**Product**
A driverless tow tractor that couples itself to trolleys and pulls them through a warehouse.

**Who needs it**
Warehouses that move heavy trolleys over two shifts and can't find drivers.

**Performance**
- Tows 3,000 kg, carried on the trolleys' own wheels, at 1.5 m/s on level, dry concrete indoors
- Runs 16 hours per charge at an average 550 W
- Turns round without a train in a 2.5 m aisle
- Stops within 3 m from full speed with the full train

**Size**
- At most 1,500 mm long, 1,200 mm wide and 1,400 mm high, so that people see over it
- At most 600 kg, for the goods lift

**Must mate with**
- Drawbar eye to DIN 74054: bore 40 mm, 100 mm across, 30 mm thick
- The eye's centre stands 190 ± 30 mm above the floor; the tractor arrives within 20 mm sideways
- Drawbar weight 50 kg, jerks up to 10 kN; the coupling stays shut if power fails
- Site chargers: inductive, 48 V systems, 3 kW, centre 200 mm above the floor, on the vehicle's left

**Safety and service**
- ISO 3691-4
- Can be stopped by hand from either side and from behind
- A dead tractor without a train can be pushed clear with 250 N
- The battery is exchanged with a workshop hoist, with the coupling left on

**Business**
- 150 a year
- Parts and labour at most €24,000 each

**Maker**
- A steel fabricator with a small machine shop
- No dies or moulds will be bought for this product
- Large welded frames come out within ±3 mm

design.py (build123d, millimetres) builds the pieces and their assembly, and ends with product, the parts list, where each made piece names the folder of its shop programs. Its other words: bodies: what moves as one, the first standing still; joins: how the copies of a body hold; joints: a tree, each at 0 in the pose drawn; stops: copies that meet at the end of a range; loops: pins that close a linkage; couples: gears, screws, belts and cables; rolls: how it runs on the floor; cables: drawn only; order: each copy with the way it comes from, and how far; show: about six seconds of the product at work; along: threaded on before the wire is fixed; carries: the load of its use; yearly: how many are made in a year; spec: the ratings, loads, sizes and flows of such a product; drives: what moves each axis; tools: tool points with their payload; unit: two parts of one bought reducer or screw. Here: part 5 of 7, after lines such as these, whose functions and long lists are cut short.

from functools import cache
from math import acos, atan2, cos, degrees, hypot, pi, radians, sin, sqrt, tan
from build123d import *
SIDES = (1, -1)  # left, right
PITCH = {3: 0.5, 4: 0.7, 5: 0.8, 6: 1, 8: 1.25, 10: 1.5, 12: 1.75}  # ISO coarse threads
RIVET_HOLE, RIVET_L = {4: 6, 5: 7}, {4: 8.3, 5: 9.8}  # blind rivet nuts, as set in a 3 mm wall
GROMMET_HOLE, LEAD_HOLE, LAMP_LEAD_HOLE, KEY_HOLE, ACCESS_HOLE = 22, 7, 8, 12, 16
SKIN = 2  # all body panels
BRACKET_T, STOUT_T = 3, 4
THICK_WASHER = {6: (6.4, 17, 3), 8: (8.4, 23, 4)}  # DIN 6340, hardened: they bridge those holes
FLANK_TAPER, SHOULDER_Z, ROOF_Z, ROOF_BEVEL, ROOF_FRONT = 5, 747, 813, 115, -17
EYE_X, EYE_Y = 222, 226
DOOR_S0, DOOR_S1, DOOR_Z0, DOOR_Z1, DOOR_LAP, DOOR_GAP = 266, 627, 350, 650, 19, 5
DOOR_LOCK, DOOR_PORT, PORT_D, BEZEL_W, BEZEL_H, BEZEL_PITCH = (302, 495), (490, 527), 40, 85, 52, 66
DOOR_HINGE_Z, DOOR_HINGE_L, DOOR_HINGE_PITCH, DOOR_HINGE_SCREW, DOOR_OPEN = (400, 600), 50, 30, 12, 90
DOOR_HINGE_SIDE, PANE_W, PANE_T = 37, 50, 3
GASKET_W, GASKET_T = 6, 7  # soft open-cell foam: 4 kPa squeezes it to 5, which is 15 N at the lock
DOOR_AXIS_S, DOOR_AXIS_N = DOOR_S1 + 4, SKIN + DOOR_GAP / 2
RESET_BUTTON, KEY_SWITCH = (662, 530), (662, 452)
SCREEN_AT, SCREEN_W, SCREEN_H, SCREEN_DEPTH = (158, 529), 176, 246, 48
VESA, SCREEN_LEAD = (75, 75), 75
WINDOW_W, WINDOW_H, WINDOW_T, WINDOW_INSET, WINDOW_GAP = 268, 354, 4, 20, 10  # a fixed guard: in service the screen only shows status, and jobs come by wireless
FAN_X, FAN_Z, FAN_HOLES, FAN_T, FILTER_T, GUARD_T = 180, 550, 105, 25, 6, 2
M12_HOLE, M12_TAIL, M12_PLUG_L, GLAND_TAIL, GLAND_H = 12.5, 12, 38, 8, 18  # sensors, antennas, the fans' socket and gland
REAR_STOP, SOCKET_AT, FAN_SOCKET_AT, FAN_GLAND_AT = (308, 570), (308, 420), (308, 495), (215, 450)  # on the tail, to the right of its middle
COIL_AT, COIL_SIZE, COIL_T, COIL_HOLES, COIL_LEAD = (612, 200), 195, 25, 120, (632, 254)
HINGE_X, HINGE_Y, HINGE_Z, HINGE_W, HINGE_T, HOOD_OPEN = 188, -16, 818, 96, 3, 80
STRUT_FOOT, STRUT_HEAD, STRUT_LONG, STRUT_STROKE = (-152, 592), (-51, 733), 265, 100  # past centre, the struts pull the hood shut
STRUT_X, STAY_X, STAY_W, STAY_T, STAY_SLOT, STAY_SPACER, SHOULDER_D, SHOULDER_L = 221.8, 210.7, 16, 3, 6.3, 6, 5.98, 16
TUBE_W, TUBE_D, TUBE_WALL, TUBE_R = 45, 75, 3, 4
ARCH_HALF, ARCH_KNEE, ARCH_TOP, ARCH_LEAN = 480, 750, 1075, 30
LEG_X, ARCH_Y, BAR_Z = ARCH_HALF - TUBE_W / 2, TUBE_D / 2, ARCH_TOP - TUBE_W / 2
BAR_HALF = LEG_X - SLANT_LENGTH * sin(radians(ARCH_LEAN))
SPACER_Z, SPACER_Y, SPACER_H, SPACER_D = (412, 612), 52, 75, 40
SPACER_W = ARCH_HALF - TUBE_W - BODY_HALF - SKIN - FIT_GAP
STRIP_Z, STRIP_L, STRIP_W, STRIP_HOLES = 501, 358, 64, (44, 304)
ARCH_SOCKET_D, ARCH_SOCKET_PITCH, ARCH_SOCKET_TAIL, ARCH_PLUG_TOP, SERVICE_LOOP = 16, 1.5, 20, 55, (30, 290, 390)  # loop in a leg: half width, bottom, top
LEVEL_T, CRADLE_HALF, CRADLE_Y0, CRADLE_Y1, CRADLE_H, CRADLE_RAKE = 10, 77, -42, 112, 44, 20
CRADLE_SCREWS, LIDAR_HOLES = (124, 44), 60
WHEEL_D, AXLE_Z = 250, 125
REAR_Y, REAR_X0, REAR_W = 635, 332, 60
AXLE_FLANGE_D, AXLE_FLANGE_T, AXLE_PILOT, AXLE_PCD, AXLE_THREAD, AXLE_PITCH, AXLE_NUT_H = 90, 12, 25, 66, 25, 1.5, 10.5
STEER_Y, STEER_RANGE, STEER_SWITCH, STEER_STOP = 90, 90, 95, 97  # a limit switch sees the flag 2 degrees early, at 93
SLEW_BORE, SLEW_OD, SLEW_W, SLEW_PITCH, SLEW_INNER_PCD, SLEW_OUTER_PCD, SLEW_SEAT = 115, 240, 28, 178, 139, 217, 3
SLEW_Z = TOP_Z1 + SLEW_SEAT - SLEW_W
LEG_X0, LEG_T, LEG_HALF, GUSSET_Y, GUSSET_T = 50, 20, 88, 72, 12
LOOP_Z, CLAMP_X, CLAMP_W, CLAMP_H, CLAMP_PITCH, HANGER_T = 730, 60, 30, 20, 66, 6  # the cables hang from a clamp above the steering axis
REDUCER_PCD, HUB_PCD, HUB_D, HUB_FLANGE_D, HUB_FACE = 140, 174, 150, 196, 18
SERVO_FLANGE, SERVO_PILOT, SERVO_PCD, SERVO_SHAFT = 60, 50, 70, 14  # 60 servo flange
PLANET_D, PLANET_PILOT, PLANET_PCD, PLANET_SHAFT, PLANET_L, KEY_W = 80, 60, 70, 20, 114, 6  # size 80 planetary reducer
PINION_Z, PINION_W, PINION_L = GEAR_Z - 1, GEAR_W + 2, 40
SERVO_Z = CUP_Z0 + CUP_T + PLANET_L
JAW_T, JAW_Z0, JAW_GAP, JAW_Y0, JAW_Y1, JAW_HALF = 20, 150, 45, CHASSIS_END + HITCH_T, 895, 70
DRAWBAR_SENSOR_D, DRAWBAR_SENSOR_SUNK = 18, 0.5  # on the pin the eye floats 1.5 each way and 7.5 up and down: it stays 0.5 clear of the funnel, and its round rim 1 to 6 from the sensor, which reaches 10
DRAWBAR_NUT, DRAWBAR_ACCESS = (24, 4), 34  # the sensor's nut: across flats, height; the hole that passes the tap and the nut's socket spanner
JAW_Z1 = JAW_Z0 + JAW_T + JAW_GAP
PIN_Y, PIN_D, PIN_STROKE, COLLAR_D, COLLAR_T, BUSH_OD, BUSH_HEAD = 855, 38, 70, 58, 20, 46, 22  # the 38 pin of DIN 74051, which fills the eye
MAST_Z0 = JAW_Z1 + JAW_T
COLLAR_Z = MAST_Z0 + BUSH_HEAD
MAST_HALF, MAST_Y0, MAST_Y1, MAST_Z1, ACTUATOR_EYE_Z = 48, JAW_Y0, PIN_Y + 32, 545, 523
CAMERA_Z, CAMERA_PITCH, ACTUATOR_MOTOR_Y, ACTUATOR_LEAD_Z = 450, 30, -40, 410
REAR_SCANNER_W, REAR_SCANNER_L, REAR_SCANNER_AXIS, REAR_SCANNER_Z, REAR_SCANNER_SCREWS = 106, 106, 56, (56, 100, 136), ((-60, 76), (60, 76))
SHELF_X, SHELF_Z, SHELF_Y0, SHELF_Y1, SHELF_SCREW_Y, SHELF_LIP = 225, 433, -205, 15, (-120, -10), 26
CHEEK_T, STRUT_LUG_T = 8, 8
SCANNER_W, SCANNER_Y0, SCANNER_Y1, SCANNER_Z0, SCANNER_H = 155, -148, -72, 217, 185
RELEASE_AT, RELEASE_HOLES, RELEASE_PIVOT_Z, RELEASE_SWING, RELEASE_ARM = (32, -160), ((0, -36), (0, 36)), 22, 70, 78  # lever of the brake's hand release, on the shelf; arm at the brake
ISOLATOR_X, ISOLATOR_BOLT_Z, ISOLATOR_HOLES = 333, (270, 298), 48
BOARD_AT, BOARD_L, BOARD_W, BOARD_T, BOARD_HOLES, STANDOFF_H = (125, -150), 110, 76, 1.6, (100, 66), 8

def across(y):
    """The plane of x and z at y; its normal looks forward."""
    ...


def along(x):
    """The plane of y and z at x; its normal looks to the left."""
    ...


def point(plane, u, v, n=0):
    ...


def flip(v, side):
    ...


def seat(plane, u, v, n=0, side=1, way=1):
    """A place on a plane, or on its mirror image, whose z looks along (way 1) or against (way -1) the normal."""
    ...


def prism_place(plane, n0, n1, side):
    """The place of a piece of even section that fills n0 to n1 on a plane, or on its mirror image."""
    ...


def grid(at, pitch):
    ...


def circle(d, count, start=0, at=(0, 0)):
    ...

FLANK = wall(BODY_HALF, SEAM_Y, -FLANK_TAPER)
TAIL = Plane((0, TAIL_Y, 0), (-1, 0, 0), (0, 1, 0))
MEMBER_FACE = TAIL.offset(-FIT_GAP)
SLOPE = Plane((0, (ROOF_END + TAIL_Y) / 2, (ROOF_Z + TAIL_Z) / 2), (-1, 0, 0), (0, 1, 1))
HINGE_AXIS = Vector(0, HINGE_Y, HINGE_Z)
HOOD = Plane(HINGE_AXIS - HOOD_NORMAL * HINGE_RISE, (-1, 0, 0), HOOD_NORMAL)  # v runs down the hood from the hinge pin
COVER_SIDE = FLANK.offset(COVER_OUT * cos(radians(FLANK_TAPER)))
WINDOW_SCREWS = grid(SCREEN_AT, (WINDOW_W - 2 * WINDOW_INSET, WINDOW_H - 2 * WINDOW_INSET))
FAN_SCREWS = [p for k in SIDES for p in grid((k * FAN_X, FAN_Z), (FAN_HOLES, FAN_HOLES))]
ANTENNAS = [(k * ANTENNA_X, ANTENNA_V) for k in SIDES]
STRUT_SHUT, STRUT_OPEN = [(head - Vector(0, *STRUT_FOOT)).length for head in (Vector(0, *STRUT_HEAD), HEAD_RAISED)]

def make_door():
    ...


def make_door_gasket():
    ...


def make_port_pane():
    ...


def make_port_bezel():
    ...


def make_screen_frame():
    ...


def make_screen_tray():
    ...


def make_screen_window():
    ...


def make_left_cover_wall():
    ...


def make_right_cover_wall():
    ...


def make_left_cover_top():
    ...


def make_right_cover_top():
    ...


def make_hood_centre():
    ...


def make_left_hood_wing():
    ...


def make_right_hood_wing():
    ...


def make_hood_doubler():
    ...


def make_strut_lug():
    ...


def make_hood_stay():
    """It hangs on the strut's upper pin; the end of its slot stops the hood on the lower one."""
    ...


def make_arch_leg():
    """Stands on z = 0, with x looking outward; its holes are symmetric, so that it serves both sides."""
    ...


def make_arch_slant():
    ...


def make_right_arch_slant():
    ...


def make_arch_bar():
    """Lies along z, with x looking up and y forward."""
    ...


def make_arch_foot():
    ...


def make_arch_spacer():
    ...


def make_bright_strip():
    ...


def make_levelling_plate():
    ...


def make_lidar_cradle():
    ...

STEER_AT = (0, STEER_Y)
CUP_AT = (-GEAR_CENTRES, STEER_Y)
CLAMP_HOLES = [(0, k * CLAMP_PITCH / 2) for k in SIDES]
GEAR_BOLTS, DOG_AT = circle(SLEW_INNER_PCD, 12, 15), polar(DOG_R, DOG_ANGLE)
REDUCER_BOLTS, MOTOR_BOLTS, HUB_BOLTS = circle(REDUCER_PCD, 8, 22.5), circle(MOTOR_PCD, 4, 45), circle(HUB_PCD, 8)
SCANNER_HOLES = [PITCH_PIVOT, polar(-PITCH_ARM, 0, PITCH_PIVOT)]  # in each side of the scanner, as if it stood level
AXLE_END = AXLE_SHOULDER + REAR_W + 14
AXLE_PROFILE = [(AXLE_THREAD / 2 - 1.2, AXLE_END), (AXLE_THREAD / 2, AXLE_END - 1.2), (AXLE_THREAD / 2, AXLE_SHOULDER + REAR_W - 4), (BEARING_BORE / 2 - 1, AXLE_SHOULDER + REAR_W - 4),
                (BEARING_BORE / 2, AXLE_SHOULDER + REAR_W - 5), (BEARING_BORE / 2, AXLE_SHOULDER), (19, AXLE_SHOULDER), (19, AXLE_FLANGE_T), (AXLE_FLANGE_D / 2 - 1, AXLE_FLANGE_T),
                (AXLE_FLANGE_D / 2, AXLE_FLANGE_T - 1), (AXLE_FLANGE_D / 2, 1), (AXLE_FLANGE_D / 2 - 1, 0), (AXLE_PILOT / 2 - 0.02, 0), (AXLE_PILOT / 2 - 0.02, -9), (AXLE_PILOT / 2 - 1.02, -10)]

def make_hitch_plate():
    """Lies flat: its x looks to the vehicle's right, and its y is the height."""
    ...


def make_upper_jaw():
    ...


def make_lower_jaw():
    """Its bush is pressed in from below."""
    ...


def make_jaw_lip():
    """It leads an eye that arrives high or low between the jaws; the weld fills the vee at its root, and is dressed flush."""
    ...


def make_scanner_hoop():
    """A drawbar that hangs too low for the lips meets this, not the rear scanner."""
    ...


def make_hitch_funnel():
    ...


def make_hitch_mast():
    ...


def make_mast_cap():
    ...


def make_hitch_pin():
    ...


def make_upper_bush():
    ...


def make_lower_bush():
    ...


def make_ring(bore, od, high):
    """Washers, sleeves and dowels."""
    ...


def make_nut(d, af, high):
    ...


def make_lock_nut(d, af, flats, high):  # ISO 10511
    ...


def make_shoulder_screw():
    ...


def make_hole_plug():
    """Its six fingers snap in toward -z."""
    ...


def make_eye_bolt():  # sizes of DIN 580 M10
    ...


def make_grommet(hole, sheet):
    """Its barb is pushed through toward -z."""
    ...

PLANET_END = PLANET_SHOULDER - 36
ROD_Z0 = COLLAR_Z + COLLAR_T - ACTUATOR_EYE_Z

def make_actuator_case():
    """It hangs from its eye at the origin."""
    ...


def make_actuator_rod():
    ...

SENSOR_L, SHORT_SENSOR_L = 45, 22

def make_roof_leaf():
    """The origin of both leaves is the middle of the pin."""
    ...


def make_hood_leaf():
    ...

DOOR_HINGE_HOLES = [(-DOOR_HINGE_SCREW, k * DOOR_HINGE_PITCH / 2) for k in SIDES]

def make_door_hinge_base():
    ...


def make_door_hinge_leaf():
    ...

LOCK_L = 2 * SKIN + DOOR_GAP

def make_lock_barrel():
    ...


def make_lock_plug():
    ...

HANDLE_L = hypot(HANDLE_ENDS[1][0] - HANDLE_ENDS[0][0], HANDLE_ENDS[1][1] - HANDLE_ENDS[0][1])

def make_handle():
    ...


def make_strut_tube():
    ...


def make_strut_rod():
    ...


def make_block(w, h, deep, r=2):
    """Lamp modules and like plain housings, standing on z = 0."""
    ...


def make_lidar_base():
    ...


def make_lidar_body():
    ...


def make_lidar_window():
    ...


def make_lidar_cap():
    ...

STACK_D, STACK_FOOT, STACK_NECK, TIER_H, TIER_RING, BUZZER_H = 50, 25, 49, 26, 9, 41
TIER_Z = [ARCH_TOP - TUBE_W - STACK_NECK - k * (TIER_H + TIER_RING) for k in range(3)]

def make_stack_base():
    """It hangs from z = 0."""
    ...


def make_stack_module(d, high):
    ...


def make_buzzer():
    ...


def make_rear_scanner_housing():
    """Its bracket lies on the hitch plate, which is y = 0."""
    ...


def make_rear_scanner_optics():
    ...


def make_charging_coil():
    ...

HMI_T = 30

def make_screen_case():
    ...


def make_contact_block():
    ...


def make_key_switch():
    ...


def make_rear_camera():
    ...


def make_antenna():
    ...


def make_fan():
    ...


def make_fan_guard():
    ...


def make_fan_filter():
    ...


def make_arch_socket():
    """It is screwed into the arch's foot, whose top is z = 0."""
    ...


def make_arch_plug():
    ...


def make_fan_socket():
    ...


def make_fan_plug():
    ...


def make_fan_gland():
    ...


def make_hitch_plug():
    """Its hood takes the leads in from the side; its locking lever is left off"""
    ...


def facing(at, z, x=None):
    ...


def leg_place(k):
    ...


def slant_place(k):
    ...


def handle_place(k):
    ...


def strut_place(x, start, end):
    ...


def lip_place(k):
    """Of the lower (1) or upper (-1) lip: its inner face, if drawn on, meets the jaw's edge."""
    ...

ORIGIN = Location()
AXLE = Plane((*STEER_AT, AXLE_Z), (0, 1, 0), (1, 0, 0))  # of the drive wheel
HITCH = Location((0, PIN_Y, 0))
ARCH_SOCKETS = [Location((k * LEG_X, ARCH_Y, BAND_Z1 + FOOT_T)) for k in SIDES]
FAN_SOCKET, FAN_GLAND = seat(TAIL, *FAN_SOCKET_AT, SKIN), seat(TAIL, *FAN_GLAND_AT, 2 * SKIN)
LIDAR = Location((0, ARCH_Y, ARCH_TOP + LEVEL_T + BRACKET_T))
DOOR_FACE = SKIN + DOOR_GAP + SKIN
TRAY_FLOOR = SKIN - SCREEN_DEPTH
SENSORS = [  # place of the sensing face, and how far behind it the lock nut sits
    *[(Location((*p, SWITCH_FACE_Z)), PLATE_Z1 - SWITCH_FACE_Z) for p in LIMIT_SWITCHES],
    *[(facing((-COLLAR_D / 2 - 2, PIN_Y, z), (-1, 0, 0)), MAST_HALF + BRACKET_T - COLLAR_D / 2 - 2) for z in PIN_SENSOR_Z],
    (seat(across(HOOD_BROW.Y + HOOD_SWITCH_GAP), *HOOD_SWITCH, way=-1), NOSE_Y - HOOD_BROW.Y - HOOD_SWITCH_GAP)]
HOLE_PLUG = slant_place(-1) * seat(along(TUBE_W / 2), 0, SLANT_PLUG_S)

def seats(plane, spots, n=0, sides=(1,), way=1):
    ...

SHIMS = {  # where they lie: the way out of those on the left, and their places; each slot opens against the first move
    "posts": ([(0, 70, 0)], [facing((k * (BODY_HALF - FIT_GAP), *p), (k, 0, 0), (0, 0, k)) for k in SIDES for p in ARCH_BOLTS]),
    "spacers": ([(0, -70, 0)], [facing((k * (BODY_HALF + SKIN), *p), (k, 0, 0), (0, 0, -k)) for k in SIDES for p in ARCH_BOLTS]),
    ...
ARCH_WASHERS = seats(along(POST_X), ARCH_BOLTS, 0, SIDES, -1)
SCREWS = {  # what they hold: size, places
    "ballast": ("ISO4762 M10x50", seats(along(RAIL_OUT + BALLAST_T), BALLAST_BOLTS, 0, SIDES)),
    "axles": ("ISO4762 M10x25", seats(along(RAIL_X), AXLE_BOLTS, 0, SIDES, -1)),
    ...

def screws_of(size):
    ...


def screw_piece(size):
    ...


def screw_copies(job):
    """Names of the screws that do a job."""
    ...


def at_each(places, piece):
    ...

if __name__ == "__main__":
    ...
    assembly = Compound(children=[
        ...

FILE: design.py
        seat(TAIL, *SOCKET_AT, SKIN) * make_hitch_plug(),  # Hitch plug-1
        FAN_SOCKET * make_fan_socket(),  # Fan socket-1
        FAN_SOCKET * make_fan_plug(),  # Fan plug-1
        FAN_GLAND * make_fan_gland(),  # Fan gland-1
        seat(TAIL, *FAN_GLAND_AT, SKIN, way=-1) * make_nut(12, 17, 4),  # Fan gland nut-1
        *at_each(seats(TAIL, [(FAN_X, FAN_Z)], SKIN, SIDES, -1), make_fan()),  # Fan
        *at_each(seats(TAIL, [(FAN_X, FAN_Z)], 2 * SKIN, SIDES), make_fan_filter()),  # Fan filter
        *at_each(seats(TAIL, [(FAN_X, FAN_Z)], SKIN - FAN_T, SIDES, -1), make_fan_guard()),  # Fan guard
        *at_each(seats(TAIL, FAN_SCREWS, SKIN - FAN_T - GUARD_T, way=-1), make_lock_nut(4, 7, 3.2, 5)),  # Lock nut M4
        *at_each(seats(SLOPE, ANTENNAS, SKIN), make_antenna()),  # Antenna
        seat(FLANK, *KEY_SWITCH, SKIN) * make_key_switch(),  # Key switch barrel-1
        seat(FLANK, *KEY_SWITCH, SKIN) * make_contact_block(),  # Key switch contacts-1
        seat(FLANK, *SCREEN_AT, SKIN, -1) * make_screen_frame(),  # Screen frame-1
        seat(FLANK, *SCREEN_AT, SKIN, -1) * make_screen_tray(),  # Screen tray-1
        seat(FLANK, *SCREEN_AT, TRAY_FLOOR, -1) * make_screen_case(),  # Touch screen case-1
        seat(FLANK, *SCREEN_AT, TRAY_FLOOR + HMI_T - 1, -1) * make_block(88, 152, 1, 0),  # Touch screen glass-1
        *at_each(seats(FLANK, WINDOW_SCREWS, SKIN, (-1,)), make_ring(4.3, 8, WINDOW_GAP)),  # Window spacer
        seat(FLANK, *SCREEN_AT, SKIN + WINDOW_GAP, -1) * make_screen_window(),  # Screen window-1
        seat(FLANK, 0, 0, DOOR_FACE - SKIN) * make_door(),  # Door-1
        seat(FLANK, 0, 0, DOOR_FACE - SKIN - GASKET_T) * make_door_gasket(),  # Door gasket-1
        seat(FLANK, 0, 0, DOOR_FACE - SKIN - PANE_T) * make_port_pane(),  # Port pane-1
        seat(FLANK, 0, 0, DOOR_FACE) * make_port_bezel(),  # Port bezel-1
        *at_each(seats(FLANK, [(DOOR_AXIS_S, z) for z in DOOR_HINGE_Z], DOOR_AXIS_N), make_door_hinge_base()),  # Door hinge base
        *at_each(seats(FLANK, [(DOOR_AXIS_S, z) for z in DOOR_HINGE_Z], DOOR_AXIS_N), make_door_hinge_leaf()),  # Door hinge leaf
        seat(FLANK, *DOOR_LOCK, DOOR_FACE) * make_lock_barrel(),  # Cam lock barrel-1
        seat(FLANK, *DOOR_LOCK, DOOR_FACE) * make_lock_plug(),  # Cam lock plug-1
        seat(FLANK, *DOOR_LOCK, DOOR_FACE - SKIN, 1, -1) * make_nut(19, 22, 3),  # Cam lock nut-1
        *at_each([Location((k * EYE_X, EYE_Y, ROOF_Z + SKIN)) for k in SIDES], make_eye_bolt()),  # Eye bolt
        ORIGIN * make_left_cover_wall(),  # Left cover wall-1
        ORIGIN * make_left_cover_top(),  # Left cover top-1
        ORIGIN * make_right_cover_wall(),  # Right cover wall-1
        ORIGIN * make_right_cover_top(),  # Right cover top-1
        seat(COVER_SIDE, *COIL_AT, SKIN) * make_charging_coil(),  # Charging coil-1
        seat(MEMBER_FACE, 0, 0) * make_hitch_plate(),  # Hitch plate-1
        HITCH * Pos(0, 0, JAW_Z0) * make_lower_jaw(),  # Lower jaw-1
        HITCH * Pos(0, 0, JAW_Z0 + JAW_T) * make_hitch_funnel(),  # Hitch funnel-1
        HITCH * Pos(0, 0, JAW_Z1) * make_upper_jaw(),  # Upper jaw-1
        *at_each([lip_place(k) for k in SIDES], make_jaw_lip()),  # Jaw lip
        ORIGIN * make_scanner_hoop(),  # Scanner hoop-1
        HITCH * make_hitch_mast(),  # Hitch mast-1
        seat(along(-MAST_HALF), PIN_Y + ACTUATOR_MOTOR_Y, ACTUATOR_LEAD_Z, way=-1) * make_grommet(GROMMET_HOLE, BRACKET_T),  # Mast grommet-1
        HITCH * Pos(0, 0, ACTUATOR_EYE_Z) * make_mast_cap(),  # Mast cap-1
        HITCH * Pos(0, 0, MAST_Z0) * make_upper_bush(),  # Upper bush-1
        HITCH * Pos(0, 0, JAW_Z0) * Rot(180, 0, 0) * make_lower_bush(),  # Lower bush-1
        HITCH * Pos(0, 0, COLLAR_Z) * make_hitch_pin(),  # Hitch pin-1
        HITCH * Pos(0, 0, ACTUATOR_EYE_Z) * make_actuator_case(),  # Hitch actuator case-1
        HITCH * Pos(0, 0, ACTUATOR_EYE_Z) * make_actuator_rod(),  # Hitch actuator rod-1
        *at_each(seats(along(10), [(PIN_Y, ACTUATOR_EYE_Z)], 0, SIDES), make_ring(8.2, 14, MAST_HALF - 10)),  # Actuator spacer
        *at_each([seat(along(MAST_HALF + BRACKET_T + SKIN), PIN_Y, ACTUATOR_EYE_Z, 0, -1), *[at * Pos(0, 0, THICK_WASHER[8][2]) for at in ARCH_WASHERS]], make_lock_nut(8, 13, 6.8, 9.2)),  # Lock nut M8
        seat(across(MAST_Y1 + BRACKET_T), 0, CAMERA_Z, 0, 1, -1) * make_rear_camera(),  # Rear camera-1
        Location((0, JAW_Y0, 0)) * make_rear_scanner_housing(),  # Rear scanner housing-1
        Location((0, JAW_Y0 + REAR_SCANNER_AXIS, 0)) * make_rear_scanner_optics(),  # Rear scanner optics-1
        *at_each([leg_place(k) for k in SIDES], make_arch_leg()),  # Arch leg
        slant_place(1) * make_arch_slant(),  # Arch slant-1
        slant_place(-1) * make_right_arch_slant(),  # Right arch slant-1
        HOLE_PLUG * make_hole_plug(),  # Hole plug-1
        facing((-BAR_HALF, ARCH_Y, BAR_Z), (1, 0, 0), (0, 0, 1)) * make_arch_bar(),  # Arch bar-1
        *at_each([leg_place(k) for k in SIDES], make_arch_foot()),  # Arch foot
        *at_each(ARCH_SOCKETS, make_arch_socket()),  # Arch socket
        *at_each(ARCH_SOCKETS, make_arch_plug()),  # Arch plug
        *at_each([Location((k * (ARCH_HALF - TUBE_W - SPACER_W / 2), SPACER_Y, z)) for k in SIDES for z in SPACER_Z], make_arch_spacer()),  # Arch spacer
        seat(across(TUBE_D - TUBE_WALL), 0, BAR_Z, way=-1) * make_grommet(GROMMET_HOLE, TUBE_WALL),  # Arch grommet-1
        *at_each(seats(along(ARCH_HALF), [(ARCH_Y, STRIP_Z)], 0, SIDES), make_bright_strip()),  # Bright strip
        Location((0, ARCH_Y, ARCH_TOP)) * make_levelling_plate(),  # Levelling plate-1
        Location((0, ARCH_Y, ARCH_TOP + LEVEL_T)) * make_lidar_cradle(),  # Lidar cradle-1
        LIDAR * make_lidar_base(),  # Lidar base-1
        LIDAR * make_lidar_body(),  # Lidar body-1
        LIDAR * make_lidar_window(),  # Lidar window-1
        LIDAR * make_lidar_cap(),  # Lidar cap-1
        Location((0, ARCH_Y, ARCH_TOP - TUBE_W)) * make_stack_base(),  # Stack light base-1
        *at_each([Location((0, ARCH_Y, z)) for z in TIER_Z], make_stack_module(STACK_D, TIER_H)),  # Stack light tier
        *at_each([Location((0, ARCH_Y, z - TIER_H)) for z in TIER_Z[:2]], make_stack_module(STACK_D + 1, TIER_RING)),  # Stack light coupling ring
        Location((0, ARCH_Y, TIER_Z[2] - TIER_H)) * make_buzzer(),  # Stack light buzzer-1
        ORIGIN * make_hood_centre(),  # Hood centre-1
        ORIGIN * make_left_hood_wing(),  # Left hood wing-1
        ORIGIN * make_right_hood_wing(),  # Right hood wing-1
        *at_each(seats(HOOD, [(k * HINGE_X, 0) for k in SIDES]), make_hood_doubler()),  # Hood doubler
        *at_each([prism_place(along(0), SHELF_X, SHELF_X + STRUT_LUG_T, k) for k in SIDES], make_strut_lug()),  # Strut lug
        *at_each([handle_place(k) for k in SIDES], make_handle()),  # Bow handle
        *at_each([Location((k * HINGE_X, HINGE_Y, HINGE_Z)) for k in SIDES], make_hood_leaf()),  # Hood hinge leaf
        *at_each([Location((k * HINGE_X, HINGE_Y, HINGE_Z)) for k in SIDES], make_roof_leaf()),  # Hood hinge base
        *at_each([strut_place(k * STRUT_X, STRUT_HEAD, STRUT_FOOT) for k in SIDES], make_strut_tube()),  # Gas strut tube
        *at_each([strut_place(k * STRUT_X, STRUT_FOOT, STRUT_HEAD) for k in SIDES], make_strut_rod()),  # Gas strut rod
        *at_each([strut_place(k * STAY_X, STRUT_HEAD, STRUT_FOOT) for k in SIDES], make_hood_stay()),  # Hood stay
        *at_each(seats(along(STAY_X + STAY_T / 2 + 0.3), [STRUT_HEAD, STRUT_FOOT], 0, SIDES), make_ring(6.2, 10, STAY_SPACER)),  # Stay spacer
        *at_each(seats(along(SHELF_X), [STRUT_HEAD, STRUT_FOOT], 0, SIDES, -1), make_shoulder_screw()),  # Shoulder screw
        *screws_of("ISO4762 M4x35"),  # Cap screw M4x35
        *screws_of("ISO4762 M5x16"),  # Cap screw M5x16
        *screws_of("ISO4762 M6x12"),  # Cap screw M6x12
        *screws_of("ISO4762 M6x16"),  # Cap screw M6x16
        *screws_of("ISO4762 M6x20"),  # Cap screw M6x20
        *screws_of("ISO4762 M6x25"),  # Cap screw M6x25
        *screws_of("ISO4762 M8x16"),  # Cap screw M8x16
        *screws_of("ISO4762 M8x25"),  # Cap screw M8x25
        *screws_of("ISO4762 M8x30"),  # Cap screw M8x30
        *screws_of("ISO4762 M8x35"),  # Cap screw M8x35
        *screws_of("ISO4762 M8x60"),  # Cap screw M8x60
        *screws_of("ISO4762 M8x65"),  # Cap screw M8x65
        *screws_of("ISO4762 M8x120"),  # Cap screw M8x120
        *screws_of("ISO4762 M10x25"),  # Cap screw M10x25
        *screws_of("ISO4762 M10x35"),  # Cap screw M10x35
        *screws_of("ISO4762 M10x50"),  # Cap screw M10x50
        *screws_of("ISO4762 M12x30"),  # Cap screw M12x30
        *screws_of("ISO7380 M3x6"),  # Button head screw M3x6
        *screws_of("ISO7380 M4x6"),  # Button head screw M4x6
        *screws_of("ISO7380 M4x8"),  # Button head screw M4x8
        *screws_of("ISO7380 M4x10"),  # Button head screw M4x10
        *screws_of("ISO7380 M4x20"),  # Button head screw M4x20
        *screws_of("ISO7380 M4x40"),  # Button head screw M4x40
        *screws_of("ISO7380 M5x8"),  # Button head screw M5x8
        *screws_of("ISO7380 M5x10"),  # Button head screw M5x10
        *screws_of("ISO7380 M5x12"),  # Button head screw M5x12
        *screws_of("ISO7380 M5x20"),  # Button head screw M5x20
        *screws_of("ISO7380 M5x25"),  # Button head screw M5x25
        *screws_of("ISO7380 M6x10"),  # Button head screw M6x10
        *screws_of("ISO7380 M6x12"),  # Button head screw M6x12
    ])


# ---------------------------------------------------------------- product

BLACK, WHITE, TEAL, ZINC = "#1e2024 paint", "#f2f3f5 paint", "#008794 paint", "zinc steel"
S235, DC01, STAINLESS = "mild steel S235", "steel DC01", "stainless steel 304"
UP, DOWN, FRONT, REAR, LEFT, RIGHT = (0, 0, 1), (0, 0, -1), (0, -1, 0), (0, 1, 0), (1, 0, 0), (-1, 0, 0)


def made(material, finish, *names):
    return {name: {"folder": name.lower().replace(" ", "_"), "material": material, "finish": finish} for name in names}


def bought(unit, *parts):
    """The parts of a bought unit: name, material, finish, grams, and its threads if it has any."""
    return {name: {"bought": unit, "material": material, "finish": finish, "grams": grams, **({"threads": threads[0]} if threads else {})} for name, material, finish, grams, *threads in parts}


def tapped(d, spots, z0, z1, pitch=None, male=False):
    return [{"male": male, "d": d, "pitch": pitch or PITCH[d], "from": [*p, z0], "to": [*p, z1]} for p in spots]


def threaded(d, z0, z1, pitch=None):
    return tapped(d, [(0, 0)], z0, z1, pitch, True)


def copies(name, *numbers):
    return [f"{name}-{n}" for n in numbers]


CENTRE = [(0, 0)]
PIECES = {
    **made(S235, BLACK, "Deck", "Rail", "Cross wall", "Rear member", "Band skirt", "Band top", "Drive plate", "Arch post", "Post tie", "Lifting post", "Lifting beam", "Lifting boss", "Shelf cheek", "Ballast bar",
           "Fork head", "Fork leg", "Fork gusset", "Front bumper carrier", "Side bumper carrier", "Corner plate", "Battery tray", "Battery strap", "Isolator bracket", "Scanner bracket",
           "Hitch plate", "Lower jaw", "Upper jaw", "Hitch funnel", "Hitch mast", "Arch leg", "Arch slant", "Arch bar", "Arch foot", "Arch spacer", "Levelling plate", "Lidar cradle"),
    **made(DC01, BLACK, "Left cover wall", "Left cover top", "Right cover wall", "Right cover top", "Mast cap"),
    **made(DC01, WHITE, "Nose", "Nose sill", "Slot liner", "Lower recess wall", "Upper recess wall", "Button panel", "Panel foot", "Roof", "Left flank", "Right flank", "Tail hatch"),
    **made(S235, WHITE, "Roof stiffener"),
    **made(DC01, TEAL, "Hood centre", "Left hood wing", "Right hood wing", "Door", "Screen frame", "Screen tray"),
    **made(S235, TEAL, "Hood doubler", "Strut lug"),
    **made("galvanised steel DX51D", ZINC, "Control shelf"),
    **made("aluminium 5052-H32", "aluminium", "Power panel"),
    **made(STAINLESS, "stainless steel", "Hood stay"),
    **made(STAINLESS, "polished stainless steel", "Bright strip", "Port bezel"),
    **made("steel C45", "blackened steel", "Stub axle", "Steering gear", "Steering cup", "Wheel ring"),
    **made(S235, "blackened steel", "Bearing spacer"),
    **made("alloy steel 42CrMo4", "blackened steel", "Steering pinion", "Hitch pin"),
    **made("phosphor bronze", "bronze", "Upper bush", "Lower bush"),
    **made("acrylic", "#c9ccdc plastic", "Cheek lens"),
    **made("acrylic", "clear", "Screen window", "Port pane"),
    **made("foam", "black foam", "Door gasket"),
    **made("FR4", "green plastic", "Light board"),
    **made(S235, BLACK, "Top deck", "Cable hanger", "Jaw lip", "Right arch slant", "Scanner hoop", "Scanner yoke"),
    **made(S235, ZINC, "Limit flag"),
    **made(DC01, WHITE, "Slotted panel foot", "Hood jamb"),
    **bought("polyurethane wheel 250 x 60 on a cast-iron centre with seats for 6206 bearings, 1200 kg", ("Rear wheel centre", "cast iron", "dark grey paint", 6400), ("Rear wheel tread", "polyurethane", "#3a3a3c plastic", 780)),
    **bought("deep groove ball bearing 6206-2RS, 30 x 62 x 16", ("Wheel bearing inner ring", "bearing steel", "ground steel", 70), ("Wheel bearing outer ring", "bearing steel", "ground steel", 130)),
    **bought("self-locking shaft nut GUK, M25 x 1.5", ("Axle lock nut", "steel", ZINC, 50, tapped(AXLE_THREAD, CENTRE, 0, AXLE_NUT_H, AXLE_PITCH))),
    **bought("bolted crossed roller bearing 115 x 240 x 28, sealed, static 135 kN", ("Slewing bearing outer ring", "bearing steel", "ground steel", 3970),
             ("Slewing bearing inner ring", "bearing steel", "ground steel", 2830, tapped(8, GEAR_BOLTS, 0, SLEW_W))),
    "Dowel": {"bought": "ISO2338 8x35"},
    "Plate dowel": {"bought": "ISO2338 10x30"},
    **bought("hardened dowel pin 12 m6 x 45 with an air flat, for blind holes", ("Steering dog", "bearing steel", "ground steel", 40)),
    **bought("split rubber strain relief 56 x 10 x 20 for six cables", ("Strain relief", "rubber EPDM", "black rubber", 8)),
    **bought("two-part block clamp for six cables, with M6 inserts", ("Cable clamp", "PA6-GF30", "black plastic", 55, tapped(6, CLAMP_HOLES, -CLAMP_H / 2, 0))),
    **bought("slotted wiring duct 40 x 40, 415 long", ("Wiring duct", "PVC", "grey plastic", 115)),
    **bought("P-clip for 10 mm, M5", ("Cable clip", "PA6", "black plastic", 2)),

    **bought("planetary wheel hub reducer 25:1, two stages, 300 N m, with taper roller bearings and lip seal", ("Wheel reducer case", "steel", "blackened steel", 5600, tapped(8, REDUCER_BOLTS, 34, LEG_X0)),
             ("Wheel reducer hub", "steel", "blackened steel", 5000, tapped(8, HUB_BOLTS, HUB_FACE, 32)), ("Wheel reducer sun shaft", "steel", "ground steel", 550)),
    **bought("press-on polyurethane tyre 250 x 80 x 210 on a steel band, 93 Shore A, 1200 kg", ("Drive tyre", "polyurethane", "#d8571c plastic", 2400)),
    **bought("brushless servo motor 48 V 2 kW, 3000 rpm, 6.4 N m, 130 flange, with 24 V 20 W spring brake set to 6 N m, its hand release, and two-channel safety encoder", ("Traction motor stator", "aluminium", "black paint", 6500),
             ("Traction motor rotor", "steel", "ground steel", 2600), ("Traction motor brake", "steel", "dark grey paint", 2200), ("Traction motor encoder", "aluminium", "black plastic", 250)),
    **bought("planetary reducer 35:1, size 80, 50 N m, keyed 20 mm shaft", ("Steering reducer case", "steel", "aluminium", 2200, tapped(6, circle(PLANET_PCD, 4, 45), 0, 13) + tapped(5, circle(SERVO_PCD, 4, 45), PLANET_L - 12, PLANET_L)),
             ("Steering reducer output shaft", "steel", "ground steel", 400, tapped(6, CENTRE, PLANET_END, PLANET_END + 16)), ("Steering reducer sun shaft", "steel", "ground steel", 300)),
    **bought("brushless servo motor 48 V 400 W, 3000 rpm, 1.27 N m, 60 flange, with two-channel multi-turn absolute safety encoder", ("Steering motor stator", "aluminium", "black paint", 900),
             ("Steering motor rotor", "steel", "ground steel", 400), ("Steering motor encoder", "aluminium", "black plastic", 100)),
    **bought("large washer 6.4 x 30 x 2", ("Pinion washer", "steel", ZINC, 10)),
    **bought("hardened washer DIN 6340 M6, 6.4 x 17 x 3", ("Thick washer M6", "steel", "blackened steel", 5)),
    **bought("hardened washer DIN 6340 M8, 8.4 x 23 x 4", ("Thick washer M8", "steel", "blackened steel", 11)),
    **bought("pack of slotted steel shims 35 x 35, slot 11, in leaves of 0.25 to 2, 3 as drawn", ("Shim pack", "steel", "blackened steel", 22)),
    **bought("Bowden lever that latches past centre, with position switch and 1.5 m of 5 mm cable", ("Brake release base", "zinc", "black paint", 220), ("Brake release lever", "steel", "red paint", 60)),
    **bought("inductive proximity switch M12 x 1, flush, 24 V 0.2 W, 4 mm", ("Proximity switch", "brass", "nickel", 25, threaded(12, 0, SENSOR_L, 1))),
    **bought("short inductive proximity switch M18 x 1 x 22 with a steel face and a side lead, flush, 24 V 0.2 W, 10 mm", ("Drawbar sensor", STAINLESS, "stainless steel", 30, threaded(DRAWBAR_SENSOR_D, 0, SHORT_SENSOR_L, 1))),
    **bought("flat lock nut M18 x 1, 24 across flats, 4 high", ("Sensor nut M18x1", STAINLESS, "stainless steel", 8, tapped(DRAWBAR_SENSOR_D, CENTRE, 0, DRAWBAR_NUT[1], 1))),
    "Thin nut M12x1": {"bought": "ISO4035 M12x1"},
    **bought("self-adhesive safety switching edge 25 x 25, 15 mm of travel, 24 V, with 8.2 k end resistor, 750 long", ("Front safety edge", "rubber EPDM", "black rubber", 260)),
    **bought("self-adhesive safety switching edge 25 x 25, 15 mm of travel, 24 V, with 8.2 k end resistor, 270 long", ("Side safety edge", "rubber EPDM", "black rubber", 95)),
    **bought("end cap for a 45 x 25 tube with its switching edge", ("Tube plug", "LDPE", "black plastic", 12)),
    **bought("strip brush 480 x 55, nylon bristles in an aluminium holder", ("Brush holder", "aluminium", "aluminium", 260), ("Brush bristles", "PA6", "black plastic", 70)),
    **bought("self-adhesive sealed LED strip, blue, 24 V 6 W, 560 long", ("Floor light", "silicone", "#2848ff plastic", 70)),
    **bought("self-adhesive LED module, blue, 24 V 1 W", ("Cheek lamp", "PC", "white plastic", 18)),
    **bought("self-adhesive LED module, blue, 24 V 0.5 W", ("Recess lamp", "PC", "white plastic", 3)),
    **bought("LiFePO4 battery 48 V 125 Ah in a steel case with lifting eye, with protection board (BMS), thermistors and CAN, for use in parallel", ("Battery", "steel", "#33507a paint", 62500)),
    **bought("servo drive 48 V, 60 A, 150 A peak, CANopen, with separate 24 V 8 W logic supply, safe stop 1, safe torque off, safe brake output and encoder loop-through", ("Traction servo drive", "aluminium", "dark grey paint", 1900)),
    **bought("servo drive 48 V, 12 A, 36 A peak, CANopen, with separate 24 V 5 W logic supply, safe stop 1, safe torque off and encoder loop-through", ("Steering servo drive", "aluminium", "dark grey paint", 550)),
    **bought("DC converter 48 V to 24 V, 300 W, with input fuse and remote on/off input with off-delay", ("DC converter", "aluminium", "aluminium", 700)),
    **bought("rectifier of an inductive charger, 48 V 60 A, with CAN and an output for its contactor", ("Charging rectifier", "aluminium", "dark grey paint", 1900)),
    **bought("receiver coil of an inductive charger, 3 kW", ("Charging coil", "PA6-GF30", "#e4e0cf plastic", 2200, tapped(5, grid((0, 0), (COIL_HOLES, COIL_HOLES)), 0, 10))),
    **bought("class T fuse 125 A 160 V DC, breaks 20 kA, in a covered holder", ("Main fuse", "PA6-GF30", "red plastic", 320)),
    **bought("cartridge fuse 10 x 38, 30 A 250 V DC, breaks 20 kA, in a covered holder", ("Branch fuse", "PA6-GF30", "red plastic", 45)),
    **bought("cartridge fuse 22 x 58, 80 A 250 V DC, breaks 20 kA, in a covered holder", ("Charge fuse", "PA6-GF30", "red plastic", 160)),
    **bought("two cartridge fuses 10 x 38, 6 A 250 V DC, break 20 kA, in a covered two-pole holder", ("Precharge fuse", "PA6-GF30", "red plastic", 90)),
    **bought("self-adhesive rubber strip 270 x 40 x 5", ("Battery pad", "rubber EPDM", "black rubber", 60)),
    **bought("covered busbar 250 A, five studs", ("Minus busbar", "PA6-GF30", "black plastic", 140)),
    **bought("precharge module: relay and resistor 47 ohm 25 W, 24 V coil", ("Precharge module", "aluminium", "gold", 45)),
    **bought("sealed contactor 200 A, 24 V 2 W coil, with mirror contact", ("Contactor", "PA6-GF30", "black plastic", 430)),
    **bought("rotary battery isolator switch 300 A", ("Isolator", "PA6-GF30", "black plastic", 330, tapped(5, grid((0, 0), (ISOLATOR_HOLES, ISOLATOR_HOLES)), -10, 0))),
    **bought("rubber grommet for a 50 hole in 8 plate", ("Panel grommet", "rubber EPDM", "black rubber", 5)),
    **bought("cable grommet 17 x 22 for 3 sheet", ("Mast grommet", "rubber EPDM", "black rubber", 2)),
    **bought("keyed industrial connector with locking lever, size 6 B, 24 poles and Ethernet, 10 A", ("Hitch socket", "aluminium", "grey paint", 130), ("Hitch plug", "aluminium", "grey paint", 150)),
    **bought("keyed circular connector M12, four poles, 4 A, IP67", ("Fan socket", "brass", "nickel", 15, threaded(12, -M12_TAIL, 0, 1)), ("Fan plug", "PA6", "black plastic", 12)),
    **bought("cable gland M12 x 1.5 for 3 to 6 mm, with its nut", ("Fan gland", "PA6", "black plastic", 4, threaded(12, -GLAND_TAIL, 0, 1.5)), ("Fan gland nut", "PA6", "black plastic", 1, tapped(12, CENTRE, 0, 4, 1.5))),
    **bought("keyed circular connector M17, 12 poles, shielded for Ethernet, 3 A, panel thread M16 x 1.5", ("Arch socket", "brass", "nickel", 35, threaded(ARCH_SOCKET_D, -ARCH_SOCKET_TAIL, 0, ARCH_SOCKET_PITCH)),
             ("Arch plug", "zinc", "nickel", 50)),
    **bought("snap-in blanking plug for a 20 hole in 3 sheet", ("Hole plug", "PA6", "black plastic", 1.5)),
    **bought("tapered locating pin 6 x 16 with an M4 stud", ("Locating pin", "steel", ZINC, 3, threaded(4, -6, 0))),
    **bought("rubber grommet for an 8 hole in 2 sheet", ("Recess grommet", "rubber EPDM", "black rubber", 0.4)),
    **bought("rubber sleeve grommet 4 x 7 x 51", ("Bumper grommet", "rubber EPDM", "black rubber", 2)),
    **bought("rubber grommet for a 22 hole in 3 sheet", ("Arch grommet", "rubber EPDM", "black rubber", 2)),
    **bought("safety laser scanner 190 degrees, 24 V 19 W", ("Safety scanner housing", "aluminium", "#e6c619 paint", 2900, [{"male": False, "d": 5, "pitch": PITCH[5], "from": [k * SCANNER_W / 2, *p], "to": [k * (SCANNER_W / 2 - 10), *p]} for k in SIDES for p in SCANNER_HOLES]),
             ("Safety scanner optics", "PC", "black plastic", 400)),
    **bought("compact safety laser scanner 275 degrees, 24 V 4 W, with bracket", ("Rear scanner housing", "aluminium", "#e6c619 paint", 500), ("Rear scanner optics", "PC", "black plastic", 170)),
    **bought("fanless navigation computer 24 V 35 W, with CAN and Ethernet", ("Navigation computer", "aluminium", "dark grey paint", 1300)),
    **bought("top-hat rail 35 x 7.5, EN 60715", ("DIN rail", "steel", ZINC, 150)),
    **bought("modular safety controller 24 V 9 W, two-channel inputs and outputs, with motion monitor for two encoders and Ethernet", ("Safety controller", "PC", "#e6c619 plastic", 720)),
    **bought("safety relay, 24 V 2 W coil, force-guided contacts for 6 A", ("Hitch safety relay", "PC", "#e6c619 plastic", 160)),
    **bought("CANopen input and output module 24 V 3 W, with a reversing motor output of 6 A whose current limit is set for each way", ("Input output module", "PC", "grey plastic", 260)),
    **bought("Ethernet switch, 8 ports, 24 V 4 W", ("Ethernet switch", "PC", "#2f5fa8 plastic", 300)),
    **bought("wireless LAN client 24 V 5 W", ("Wireless client", "PC", "dark grey plastic", 260)),
    **bought("fused distribution terminal block 24 V, 12 ways", ("Fused terminal block", "PA6", "grey plastic", 240)),
    **bought("hexagon standoff M3 x 8, male and female", ("Board standoff", "brass", "nickel", 2, threaded(3, -5, 0) + tapped(3, CENTRE, 2, STANDOFF_H))),
    **bought("mushroom safety switch, 22 mm panel hole, red 40 mm head, latching, 2 NC", ("Stop button barrel", "PA6", "black plastic", 20, threaded(22, -13, 0, 1.5) + tapped(12, CENTRE, 6, 18, 1)),
             ("Stop button head", "PC", "#a01820 plastic", 18, threaded(12, 8, 18, 1)),
             ("Stop button contacts", "PA6", "dark grey plastic", 35, tapped(22, CENTRE, -13, -SKIN, 1.5))),
    **bought("industrial push button 22 mm, momentary, raised, green, 1 NO", ("Green button barrel", "PA6", "black plastic", 15, threaded(22, -13, 0, 1.5)), ("Green button cap", "PC", "#109a68 plastic", 5),
             ("Green button contacts", "PA6", "dark grey plastic", 30, tapped(22, CENTRE, -13, -SKIN, 1.5))),
    **bought("key selector switch 22 mm, 2 NO", ("Key switch barrel", "zinc", "chrome", 45, threaded(22, -13, 0, 1.5)), ("Key switch contacts", "PA6", "dark grey plastic", 30, tapped(22, CENTRE, -13, -SKIN, 1.5))),
    **bought("edge clip seal with a steel carrier and a 10 mm bulb, 470 long", ("Hood seal", "rubber EPDM", "black rubber", 70)),
    "Clinch nut M4": {"bought": "CLINCH M4"},
    "Clinch nut M5": {"bought": "CLINCH M5"},
    "Clinch nut M6": {"bought": "CLINCH M6"},
    **bought("blind rivet nut M4, flush countersunk head, sheet 1.5-3.5, steel", ("Rivet nut M4", "steel", ZINC, 1, tapped(4, CENTRE, -RIVET_L[4], 4.5 - RIVET_L[4]))),
    **bought("blind rivet nut M5, flush countersunk head, sheet 1.5-3.5, steel", ("Rivet nut M5", "steel", ZINC, 2, tapped(5, CENTRE, -RIVET_L[5], 5.5 - RIVET_L[5]))),
    **bought("axial fan 120 x 120 x 25, 24 V 3 W, 135 m3/h", ("Fan", "PBT-GF30", "black plastic", 160)),
    **bought("finger guard for a 120 fan", ("Fan guard", "ABS", "black plastic", 18)),
    "Lock nut M4": {"bought": "ISO10511 M4"},
    **bought("filter grille for a 120 fan", ("Fan filter", "ABS", "black plastic", 45)),
    **bought("low-profile antenna 2.4 and 5 GHz, M12 stud", ("Antenna", "ASA", "black plastic", 50, threaded(12, -14, 0, 1))),
    **bought("touch screen 7 inch, 24 V 8 W, Ethernet, VESA 75", ("Touch screen case", "ABS", "dark grey plastic", 560, tapped(4, grid((0, 0), VESA), 0, 8)), ("Touch screen glass", "glass", "#3aa9d2 plastic", 40)),
    **bought("aluminium spacer 4.3 x 8 x 10", ("Window spacer", "aluminium", "aluminium", 1)),
    **bought("steel stop hinge 50 long, 90 degrees, one leaf to weld", ("Door hinge base", S235, TEAL, 22, tapped(4, DOOR_HINGE_HOLES, -DOOR_GAP / 2, DOOR_GAP / 2 - 0.5)), ("Door hinge leaf", S235, TEAL, 20)),
    **bought("cam lock 19 x 9, cam 25 with lead-in ears, quarter turn", ("Cam lock barrel", "zinc", "chrome", 14, threaded(19, -LOCK_L, 0, 1)), ("Cam lock plug", "zinc", "chrome", 20), ("Cam lock nut", "steel", ZINC, 3, tapped(19, CENTRE, 0, 3, 1))),
    **bought("high-tensile eye bolt M10, grade 8, 1000 kg, 400 kg at an angle", ("Eye bolt", "forged alloy steel", "blackened steel", 93, threaded(10, -17, 0))),
    **bought("electric linear actuator 24 V 50 W, 750 N, 20 mm/s, stroke 70, self-locking, with end switches and hand release", ("Hitch actuator case", "aluminium", "aluminium", 1000), ("Hitch actuator rod", STAINLESS, "chrome", 180, threaded(10, ROD_Z0 - 14, ROD_Z0))),
    **bought("spacer sleeve 8.2 x 14 x 38", ("Actuator spacer", "steel", ZINC, 30)),
    "Lock nut M8": {"bought": "ISO7040 M8"},
    **bought("depth camera 24 V 4 W, Ethernet", ("Rear camera", "aluminium", "dark grey paint", 110, tapped(4, [(k * CAMERA_PITCH / 2, 0) for k in SIDES], 0, 8))),
    **bought("navigation lidar 360 degrees, 24 V 10 W, Ethernet", ("Lidar base", "aluminium", "#12a596 paint", 250, tapped(5, grid((0, 0), (LIDAR_HOLES, LIDAR_HOLES)), 0, 10)),
             ("Lidar body", "ABS", "black plastic", 350), ("Lidar window", "acrylic", "#8c1420 plastic", 150), ("Lidar cap", "ABS", "black plastic", 50)),
    **bought("LED stack light 50 mm, three tiers and buzzer, 24 V 4 W", ("Stack light base", "PC", "black plastic", 80), ("Stack light tier", "PC", "#eef1f2 plastic", 30),
             ("Stack light coupling ring", "PC", "black plastic", 10), ("Stack light buzzer", "PC", "black plastic", 45)),
    **bought("steel bow handle 8 mm, 100 centres, tapped M5", ("Bow handle", "steel", "black paint", 62, tapped(5, [(0, 0), (round(HANDLE_L, 3), 0)], 0, 10))),
    **bought("polished stainless strap hinge, 96 wide", ("Hood hinge leaf", STAINLESS, "polished stainless steel", 230), ("Hood hinge base", STAINLESS, "polished stainless steel", 140)),
    **bought("gas spring with eyes 6/15, stroke 100, length 265, 100 N", ("Gas strut tube", S235, "black paint", 70), ("Gas strut rod", "steel C45", "chrome", 36)),
    **bought("shoulder screw 6 x 16, M5, ISO 7379, 12.9", ("Shoulder screw", "steel", "blackened steel", 7, threaded(5, -9.5, 0))),
    **bought("nylon spacer sleeve 6.2 x 10 x 6", ("Stay spacer", "PA6", "white plastic", 0.4)),
    **{screw_piece(size): {"bought": size, **({"finish": ZINC} if size.startswith("ISO7380") else {})} for size, places in SCREWS.values()},
}
PIECES["Stub axle"]["threads"] = threaded(AXLE_THREAD, AXLE_PROFILE[2][1], AXLE_END, AXLE_PITCH)

BODIES = {
    "frame": ["Deck-1"],
    "fork": ["Slewing bearing inner ring-1", "Steering gear-1", "Steering dog-1", "Limit flag-1", *copies("Dowel", 1, 2), "Strain relief-1", "Fork head-1", "Fork leg-1", *copies("Fork gusset", 1, 2), "Wheel reducer case-1", "Traction motor stator-1", "Traction motor brake-1",
             "Traction motor encoder-1", *[n for job in ("slewing inner", "flag", "fork", "wheel reducer", "traction motor") for n in screw_copies(job)]],
    "drive wheel": ["Wheel reducer hub-1", "Wheel ring-1", "Drive tyre-1", *screw_copies("wheel ring")],
    "traction rotor": ["Traction motor rotor-1", "Wheel reducer sun shaft-1"],
    "pinion": ["Steering reducer output shaft-1", "Steering pinion-1", "Pinion washer-1", *screw_copies("pinion")],
    "steering rotor": ["Steering motor rotor-1", "Steering reducer sun shaft-1"],
    **{f"{hand} wheel": [f"Rear wheel centre-{n}", f"Rear wheel tread-{n}", *copies("Wheel bearing outer ring", 2 * n - 1, 2 * n)] for n, hand in ((1, "left"), (2, "right"))},
    "hitch pin": ["Hitch pin-1", "Hitch actuator rod-1"],
    "hood": ["Hood centre-1", "Left hood wing-1", "Right hood wing-1", *[c for name in ("Hood doubler", "Strut lug", "Bow handle", "Hood hinge leaf") for c in copies(name, 1, 2)], *copies("Shoulder screw", 1, 3), *copies("Stay spacer", 1, 3),
             *screw_copies("hood leaves"), *screw_copies("handles")],
    **{f"{hand} strut {part}": [f"Gas strut {part}-{n}"] for n, hand in ((1, "left"), (2, "right")) for part in ("rod", "tube")},
    "left stay": ["Hood stay-1"],
    "right stay": ["Hood stay-2"],
    "door": ["Door-1", "Door gasket-1", "Port pane-1", *copies("Clinch nut M4", 9, 10), "Port bezel-1", *copies("Door hinge leaf", 1, 2), "Cam lock barrel-1", "Cam lock nut-1", *screw_copies("bezel")],
    "door lock": ["Cam lock plug-1"],
    "brake release": ["Brake release lever-1"],
}
HANDS = ((1, 1, "left"), (2, -1, "right"))  # copy, side, name
STRUT_WAY = (0, (STRUT_HEAD[0] - STRUT_FOOT[0]) / STRUT_SHUT, (STRUT_HEAD[1] - STRUT_FOOT[1]) / STRUT_SHUT)


def hinge(name, on, at, axis, **more):
    return {"name": name, "type": "hinge", "on": on, "moves": name, "at": list(at), "axis": list(axis), **more}


JOINTS = [
    hinge("steering", "frame", (*STEER_AT, SLEW_Z), UP, moves="fork", range=[-STEER_RANGE, STEER_RANGE]),  # the dog meets its stop screws 7 degrees further on
    hinge("drive wheel", "fork", AXLE.origin, LEFT),
    hinge("traction rotor", "fork", AXLE.origin, LEFT),
    hinge("pinion", "frame", (*CUP_AT, PINION_Z), UP),
    hinge("steering rotor", "frame", (*CUP_AT, SERVO_Z), UP),
    *[hinge(f"{hand} wheel", "frame", (k * (REAR_X0 + REAR_W / 2), REAR_Y, AXLE_Z), LEFT) for n, k, hand in HANDS],
    {"name": "hitch pin", "type": "slide", "on": "frame", "moves": "hitch pin", "at": [0, PIN_Y, COLLAR_Z], "axis": UP, "range": [0, PIN_STROKE]},
    hinge("hood", "frame", HINGE_AXIS, RIGHT, range=[0, HOOD_OPEN], holds_by=["Gas strut rod-1", "Gas strut tube-1"]),
    *[hinge(f"{hand} strut rod", "frame", (k * STRUT_X, *STRUT_FOOT), LEFT) for n, k, hand in HANDS],
    *[{"name": f"{hand} strut tube", "type": "slide", "on": f"{hand} strut rod", "moves": f"{hand} strut tube", "at": [k * STRUT_X, *STRUT_HEAD], "axis": STRUT_WAY, "range": [STRUT_LONG - STRUT_STROKE - STRUT_SHUT, STRUT_LONG - STRUT_SHUT]} for n, k, hand in HANDS],
    *[hinge(f"{hand} stay", "hood", (k * STAY_X, *STRUT_HEAD), LEFT) for n, k, hand in HANDS],
    hinge("door", "frame", point(FLANK, DOOR_AXIS_S, DOOR_PORT[1], DOOR_AXIS_N), UP, range=[0, DOOR_OPEN], after={"door lock": 90}, holds_by="hand"),
    hinge("door lock", "door", point(FLANK, *DOOR_LOCK, DOOR_FACE), FLANK.z_dir, range=[0, 90], holds_by=["Cam lock plug-1", "Cam lock barrel-1"]),
    hinge("brake release", "frame", (*RELEASE_AT, SHELF_Z + RELEASE_PIVOT_Z), LEFT, range=[0, RELEASE_SWING], after={"hood": HOOD_OPEN}, holds_by=["Brake release lever-1", "Brake release base-1"]),
]


def join(kind, first, *others):
    return [[first, other, kind] for other in others]


def each_side(kind, first, second):
    """Joins the left and the right copy of a piece to their mates."""
    return [[f"{first}-{n}", second if second[-1].isdigit() else f"{second}-{n}", kind] for n in (1, 2)]


JOINS = [
    # chassis, fork, hitch and arch: MIG welded
    *join("weld", "Deck-1", "Rail-1", "Rail-2", "Cross wall-1", "Rear member-1", "Band skirt-1", "Battery tray-1"), *join("weld", "Band top-1", "Band skirt-1", "Arch post-1", "Arch post-2"),
    *each_side("weld", "Rail", "Cross wall-1"), *each_side("weld", "Rail", "Rear member-1"),
    *join("weld", "Top deck-1", "Cross wall-1", *[c for name in ("Rail", "Lifting post", "Shelf cheek") for c in copies(name, 1, 2)]), *each_side("weld", "Post tie", "Rail"), *each_side("weld", "Post tie", "Arch post"),
    *each_side("weld", "Lifting post", "Lifting beam-1"), *each_side("weld", "Lifting boss", "Lifting beam-1"), *join("weld", "Lifting beam-1", "Cable hanger-1"),
    *join("weld", "Fork head-1", "Fork leg-1"), *each_side("weld", "Fork gusset", "Fork head-1"), *each_side("weld", "Fork gusset", "Fork leg-1"),
    *join("weld", "Hitch plate-1", "Lower jaw-1", "Upper jaw-1", "Scanner hoop-1"), *join("weld", "Hitch funnel-1", "Lower jaw-1", "Upper jaw-1"), *join("weld", "Hitch mast-1", "Upper jaw-1", "Hitch plate-1"),
    *join("weld", "Lower jaw-1", "Jaw lip-1"), *join("weld", "Upper jaw-1", "Jaw lip-2"),
    *join("weld", "Arch slant-1", "Arch bar-1", "Arch leg-1"), *join("weld", "Right arch slant-1", "Arch bar-1", "Arch leg-2"),
    *join("weld", "Arch leg-1", *copies("Arch spacer", 1, 2)), *join("weld", "Arch leg-2", *copies("Arch spacer", 3, 4)),
    # body, hood and covers: TIG welded and dressed
    *join("weld", "Nose sill-1", "Slot liner-1"), *join("weld", "Nose-1", "Nose sill-1", "Slot liner-1", *[c for name in ("Lower recess wall", "Upper recess wall") for c in copies(name, 1, 2)], "Panel foot-1", "Slotted panel foot-1"),
    *each_side("weld", "Button panel", "Lower recess wall"), *each_side("weld", "Button panel", "Upper recess wall"),
    *join("weld", "Roof-1", "Left flank-1", "Right flank-1", "Roof stiffener-1", "Hood jamb-1"), *join("weld", "Left flank-1", "Panel foot-2", "Hood jamb-1"), *join("weld", "Right flank-1", "Slotted panel foot-2", "Hood jamb-1"),
    *join("weld", "Hood centre-1", "Left hood wing-1", "Right hood wing-1", *copies("Hood doubler", 1, 2)), *join("weld", "Strut lug-1", "Hood doubler-2"), *join("weld", "Strut lug-2", "Hood doubler-1"),
    *join("weld", "Left cover wall-1", "Left cover top-1"), *join("weld", "Right cover wall-1", "Right cover top-1"),
    *join("weld", "Screen frame-1", "Screen tray-1"), *each_side("weld", "Door hinge leaf", "Door-1"),
    *join("press", "Steering gear-1", "Steering dog-1", *copies("Dowel", 1, 2)), *join("press", "Drive plate-1", *copies("Plate dowel", 1, 2)), *join("press", "Wheel ring-1", "Drive tyre-1"),
    *join("press", "Rear wheel centre-1", *copies("Wheel bearing outer ring", 1, 2)), *join("press", "Rear wheel centre-2", *copies("Wheel bearing outer ring", 3, 4)),
    *join("press", "Upper jaw-1", "Upper bush-1"), *join("press", "Lower jaw-1", "Lower bush-1"), *each_side("press", "Tube plug", "Side bumper carrier"),
    *[[f"Bumper grommet-{n}", carrier, "press"] for n, carrier in enumerate(["Front bumper carrier-1", *copies("Side bumper carrier", 1, 2)], 1)],
    *join("press", "Right flank-1", *copies("Clinch nut M4", *range(1, 9)), "Clinch nut M5-2"), *join("press", "Left flank-1", "Clinch nut M5-1"),
    *join("press", "Roof-1", *copies("Clinch nut M5", *range(3, 19)), *copies("Clinch nut M4", *range(11, 15))),
    *join("press", "Door-1", *copies("Clinch nut M4", 9, 10)), *join("press", "Band skirt-1", *copies("Clinch nut M6", *range(1, 9))),
    *join("crimp", "Arch leg-1", *copies("Rivet nut M4", 1, 2, 3, 4)), *join("crimp", "Arch leg-2", *copies("Rivet nut M4", 5, 6, 7, 8)),
    *join("crimp", "Arch bar-1", *copies("Rivet nut M4", 9, 10, 11, 12), *copies("Rivet nut M5", 13, 14, 15, 16)), *join("crimp", "Front bumper carrier-1", *copies("Rivet nut M5", 1, 2, 5, 6)),
    *[[tube, nut, "crimp"] for tube, n in (("Side bumper carrier-1", 3), ("Side bumper carrier-2", 7), ("Lifting post-1", 9), ("Lifting post-2", 11)) for nut in copies("Rivet nut M5", n, n + 1)],
    *join("glue", "Front bumper carrier-1", "Front safety edge-1"), *each_side("glue", "Side safety edge", "Side bumper carrier"), *join("glue", "Deck-1", "Floor light-1"),
    *each_side("glue", "Cheek lens", "Nose-1"), *each_side("glue", "Cheek lamp", "Cheek lens"), *each_side("glue", "Recess lamp", "Upper recess wall"), *join("glue", "Door-1", "Door gasket-1", "Port pane-1"),
    *each_side("glue", "Battery pad", "Battery strap"),
    *join("snap", "Hole plug-1", "Right arch slant-1"),
    *join("clamp", "Hood seal-1", "Nose-1"), *join("clamp", "Strain relief-1", "Fork head-1"), *join("crimp", "Brush holder-1", "Brush bristles-1"),
    *[[f"{name}-1", "DIN rail-1", "snap"] for name in ("Safety controller", "Input output module", "Ethernet switch", "Wireless client", "Hitch safety relay", "Fused terminal block")],
]


def put(names, way=None, travel=60):
    names = [names] if isinstance(names, str) else names
    return {"put": names, **({"from": [round(v, 4) for v in way], "travel": travel} if way else {})}


def put_along(names, *moves):
    return {"put": [names] if isinstance(names, str) else names, "path": [[round(v, 2) for v in move] for move in moves]}


def group(name, *steps):
    return {"group": name, "steps": list(steps)}


def way_of(place):
    return tuple(round(v, 4) for v in Plane(place).z_dir)


def screw_in(job, *further):
    """One step for all screws of a job that point the same way; further: the moves that bring them there."""
    size, places = SCREWS[job]
    rows, length = list(zip(screw_copies(job), map(way_of, places))), int(size.split("x")[1]) + 2
    ways = {way: [name for name, w in rows if w == way] for name, way in rows}
    return [put_along(names, Vector(way) * length, *further) if further else put(names, way, length) for way, names in ways.items()]


def nuts_in(name, places, first, last):
    """Clinch and rivet nuts go in along their axes."""
    return [put(f"{name}-{n}", way_of(places[n - 1]), 12) for n in range(first, last + 1)]


def shims_in(job):
    first = sum(len(SHIMS[other][1]) for other in list(SHIMS)[:list(SHIMS).index(job)])
    moves, places = SHIMS[job]
    return [put_along(f"Shim pack-{n}", *[flip(move, 1 if at.position.X > 0 else -1) for move in moves]) for n, at in enumerate(places, first + 1)]


def sensor_in(n):
    way = way_of(SENSORS[n - 1][0])
    return [put(f"Proximity switch-{n}", way, 40), put(f"Thin nut M12x1-{n}", way, SENSOR_L)]


def button_in(kind, head, n, place):
    way = Vector(way_of(place))
    parts = [f"{kind} barrel-{n}", *([f"{kind} {head}-{n}"] if head else [])]
    return [put(parts, way, 20), put(f"{kind} contacts-{n}", -way, 14)]


def out(k):
    return (k, 0, 0)


FLANK_OUT, RIGHT_OUT = FLANK.z_dir, flip(FLANK.z_dir, -1)
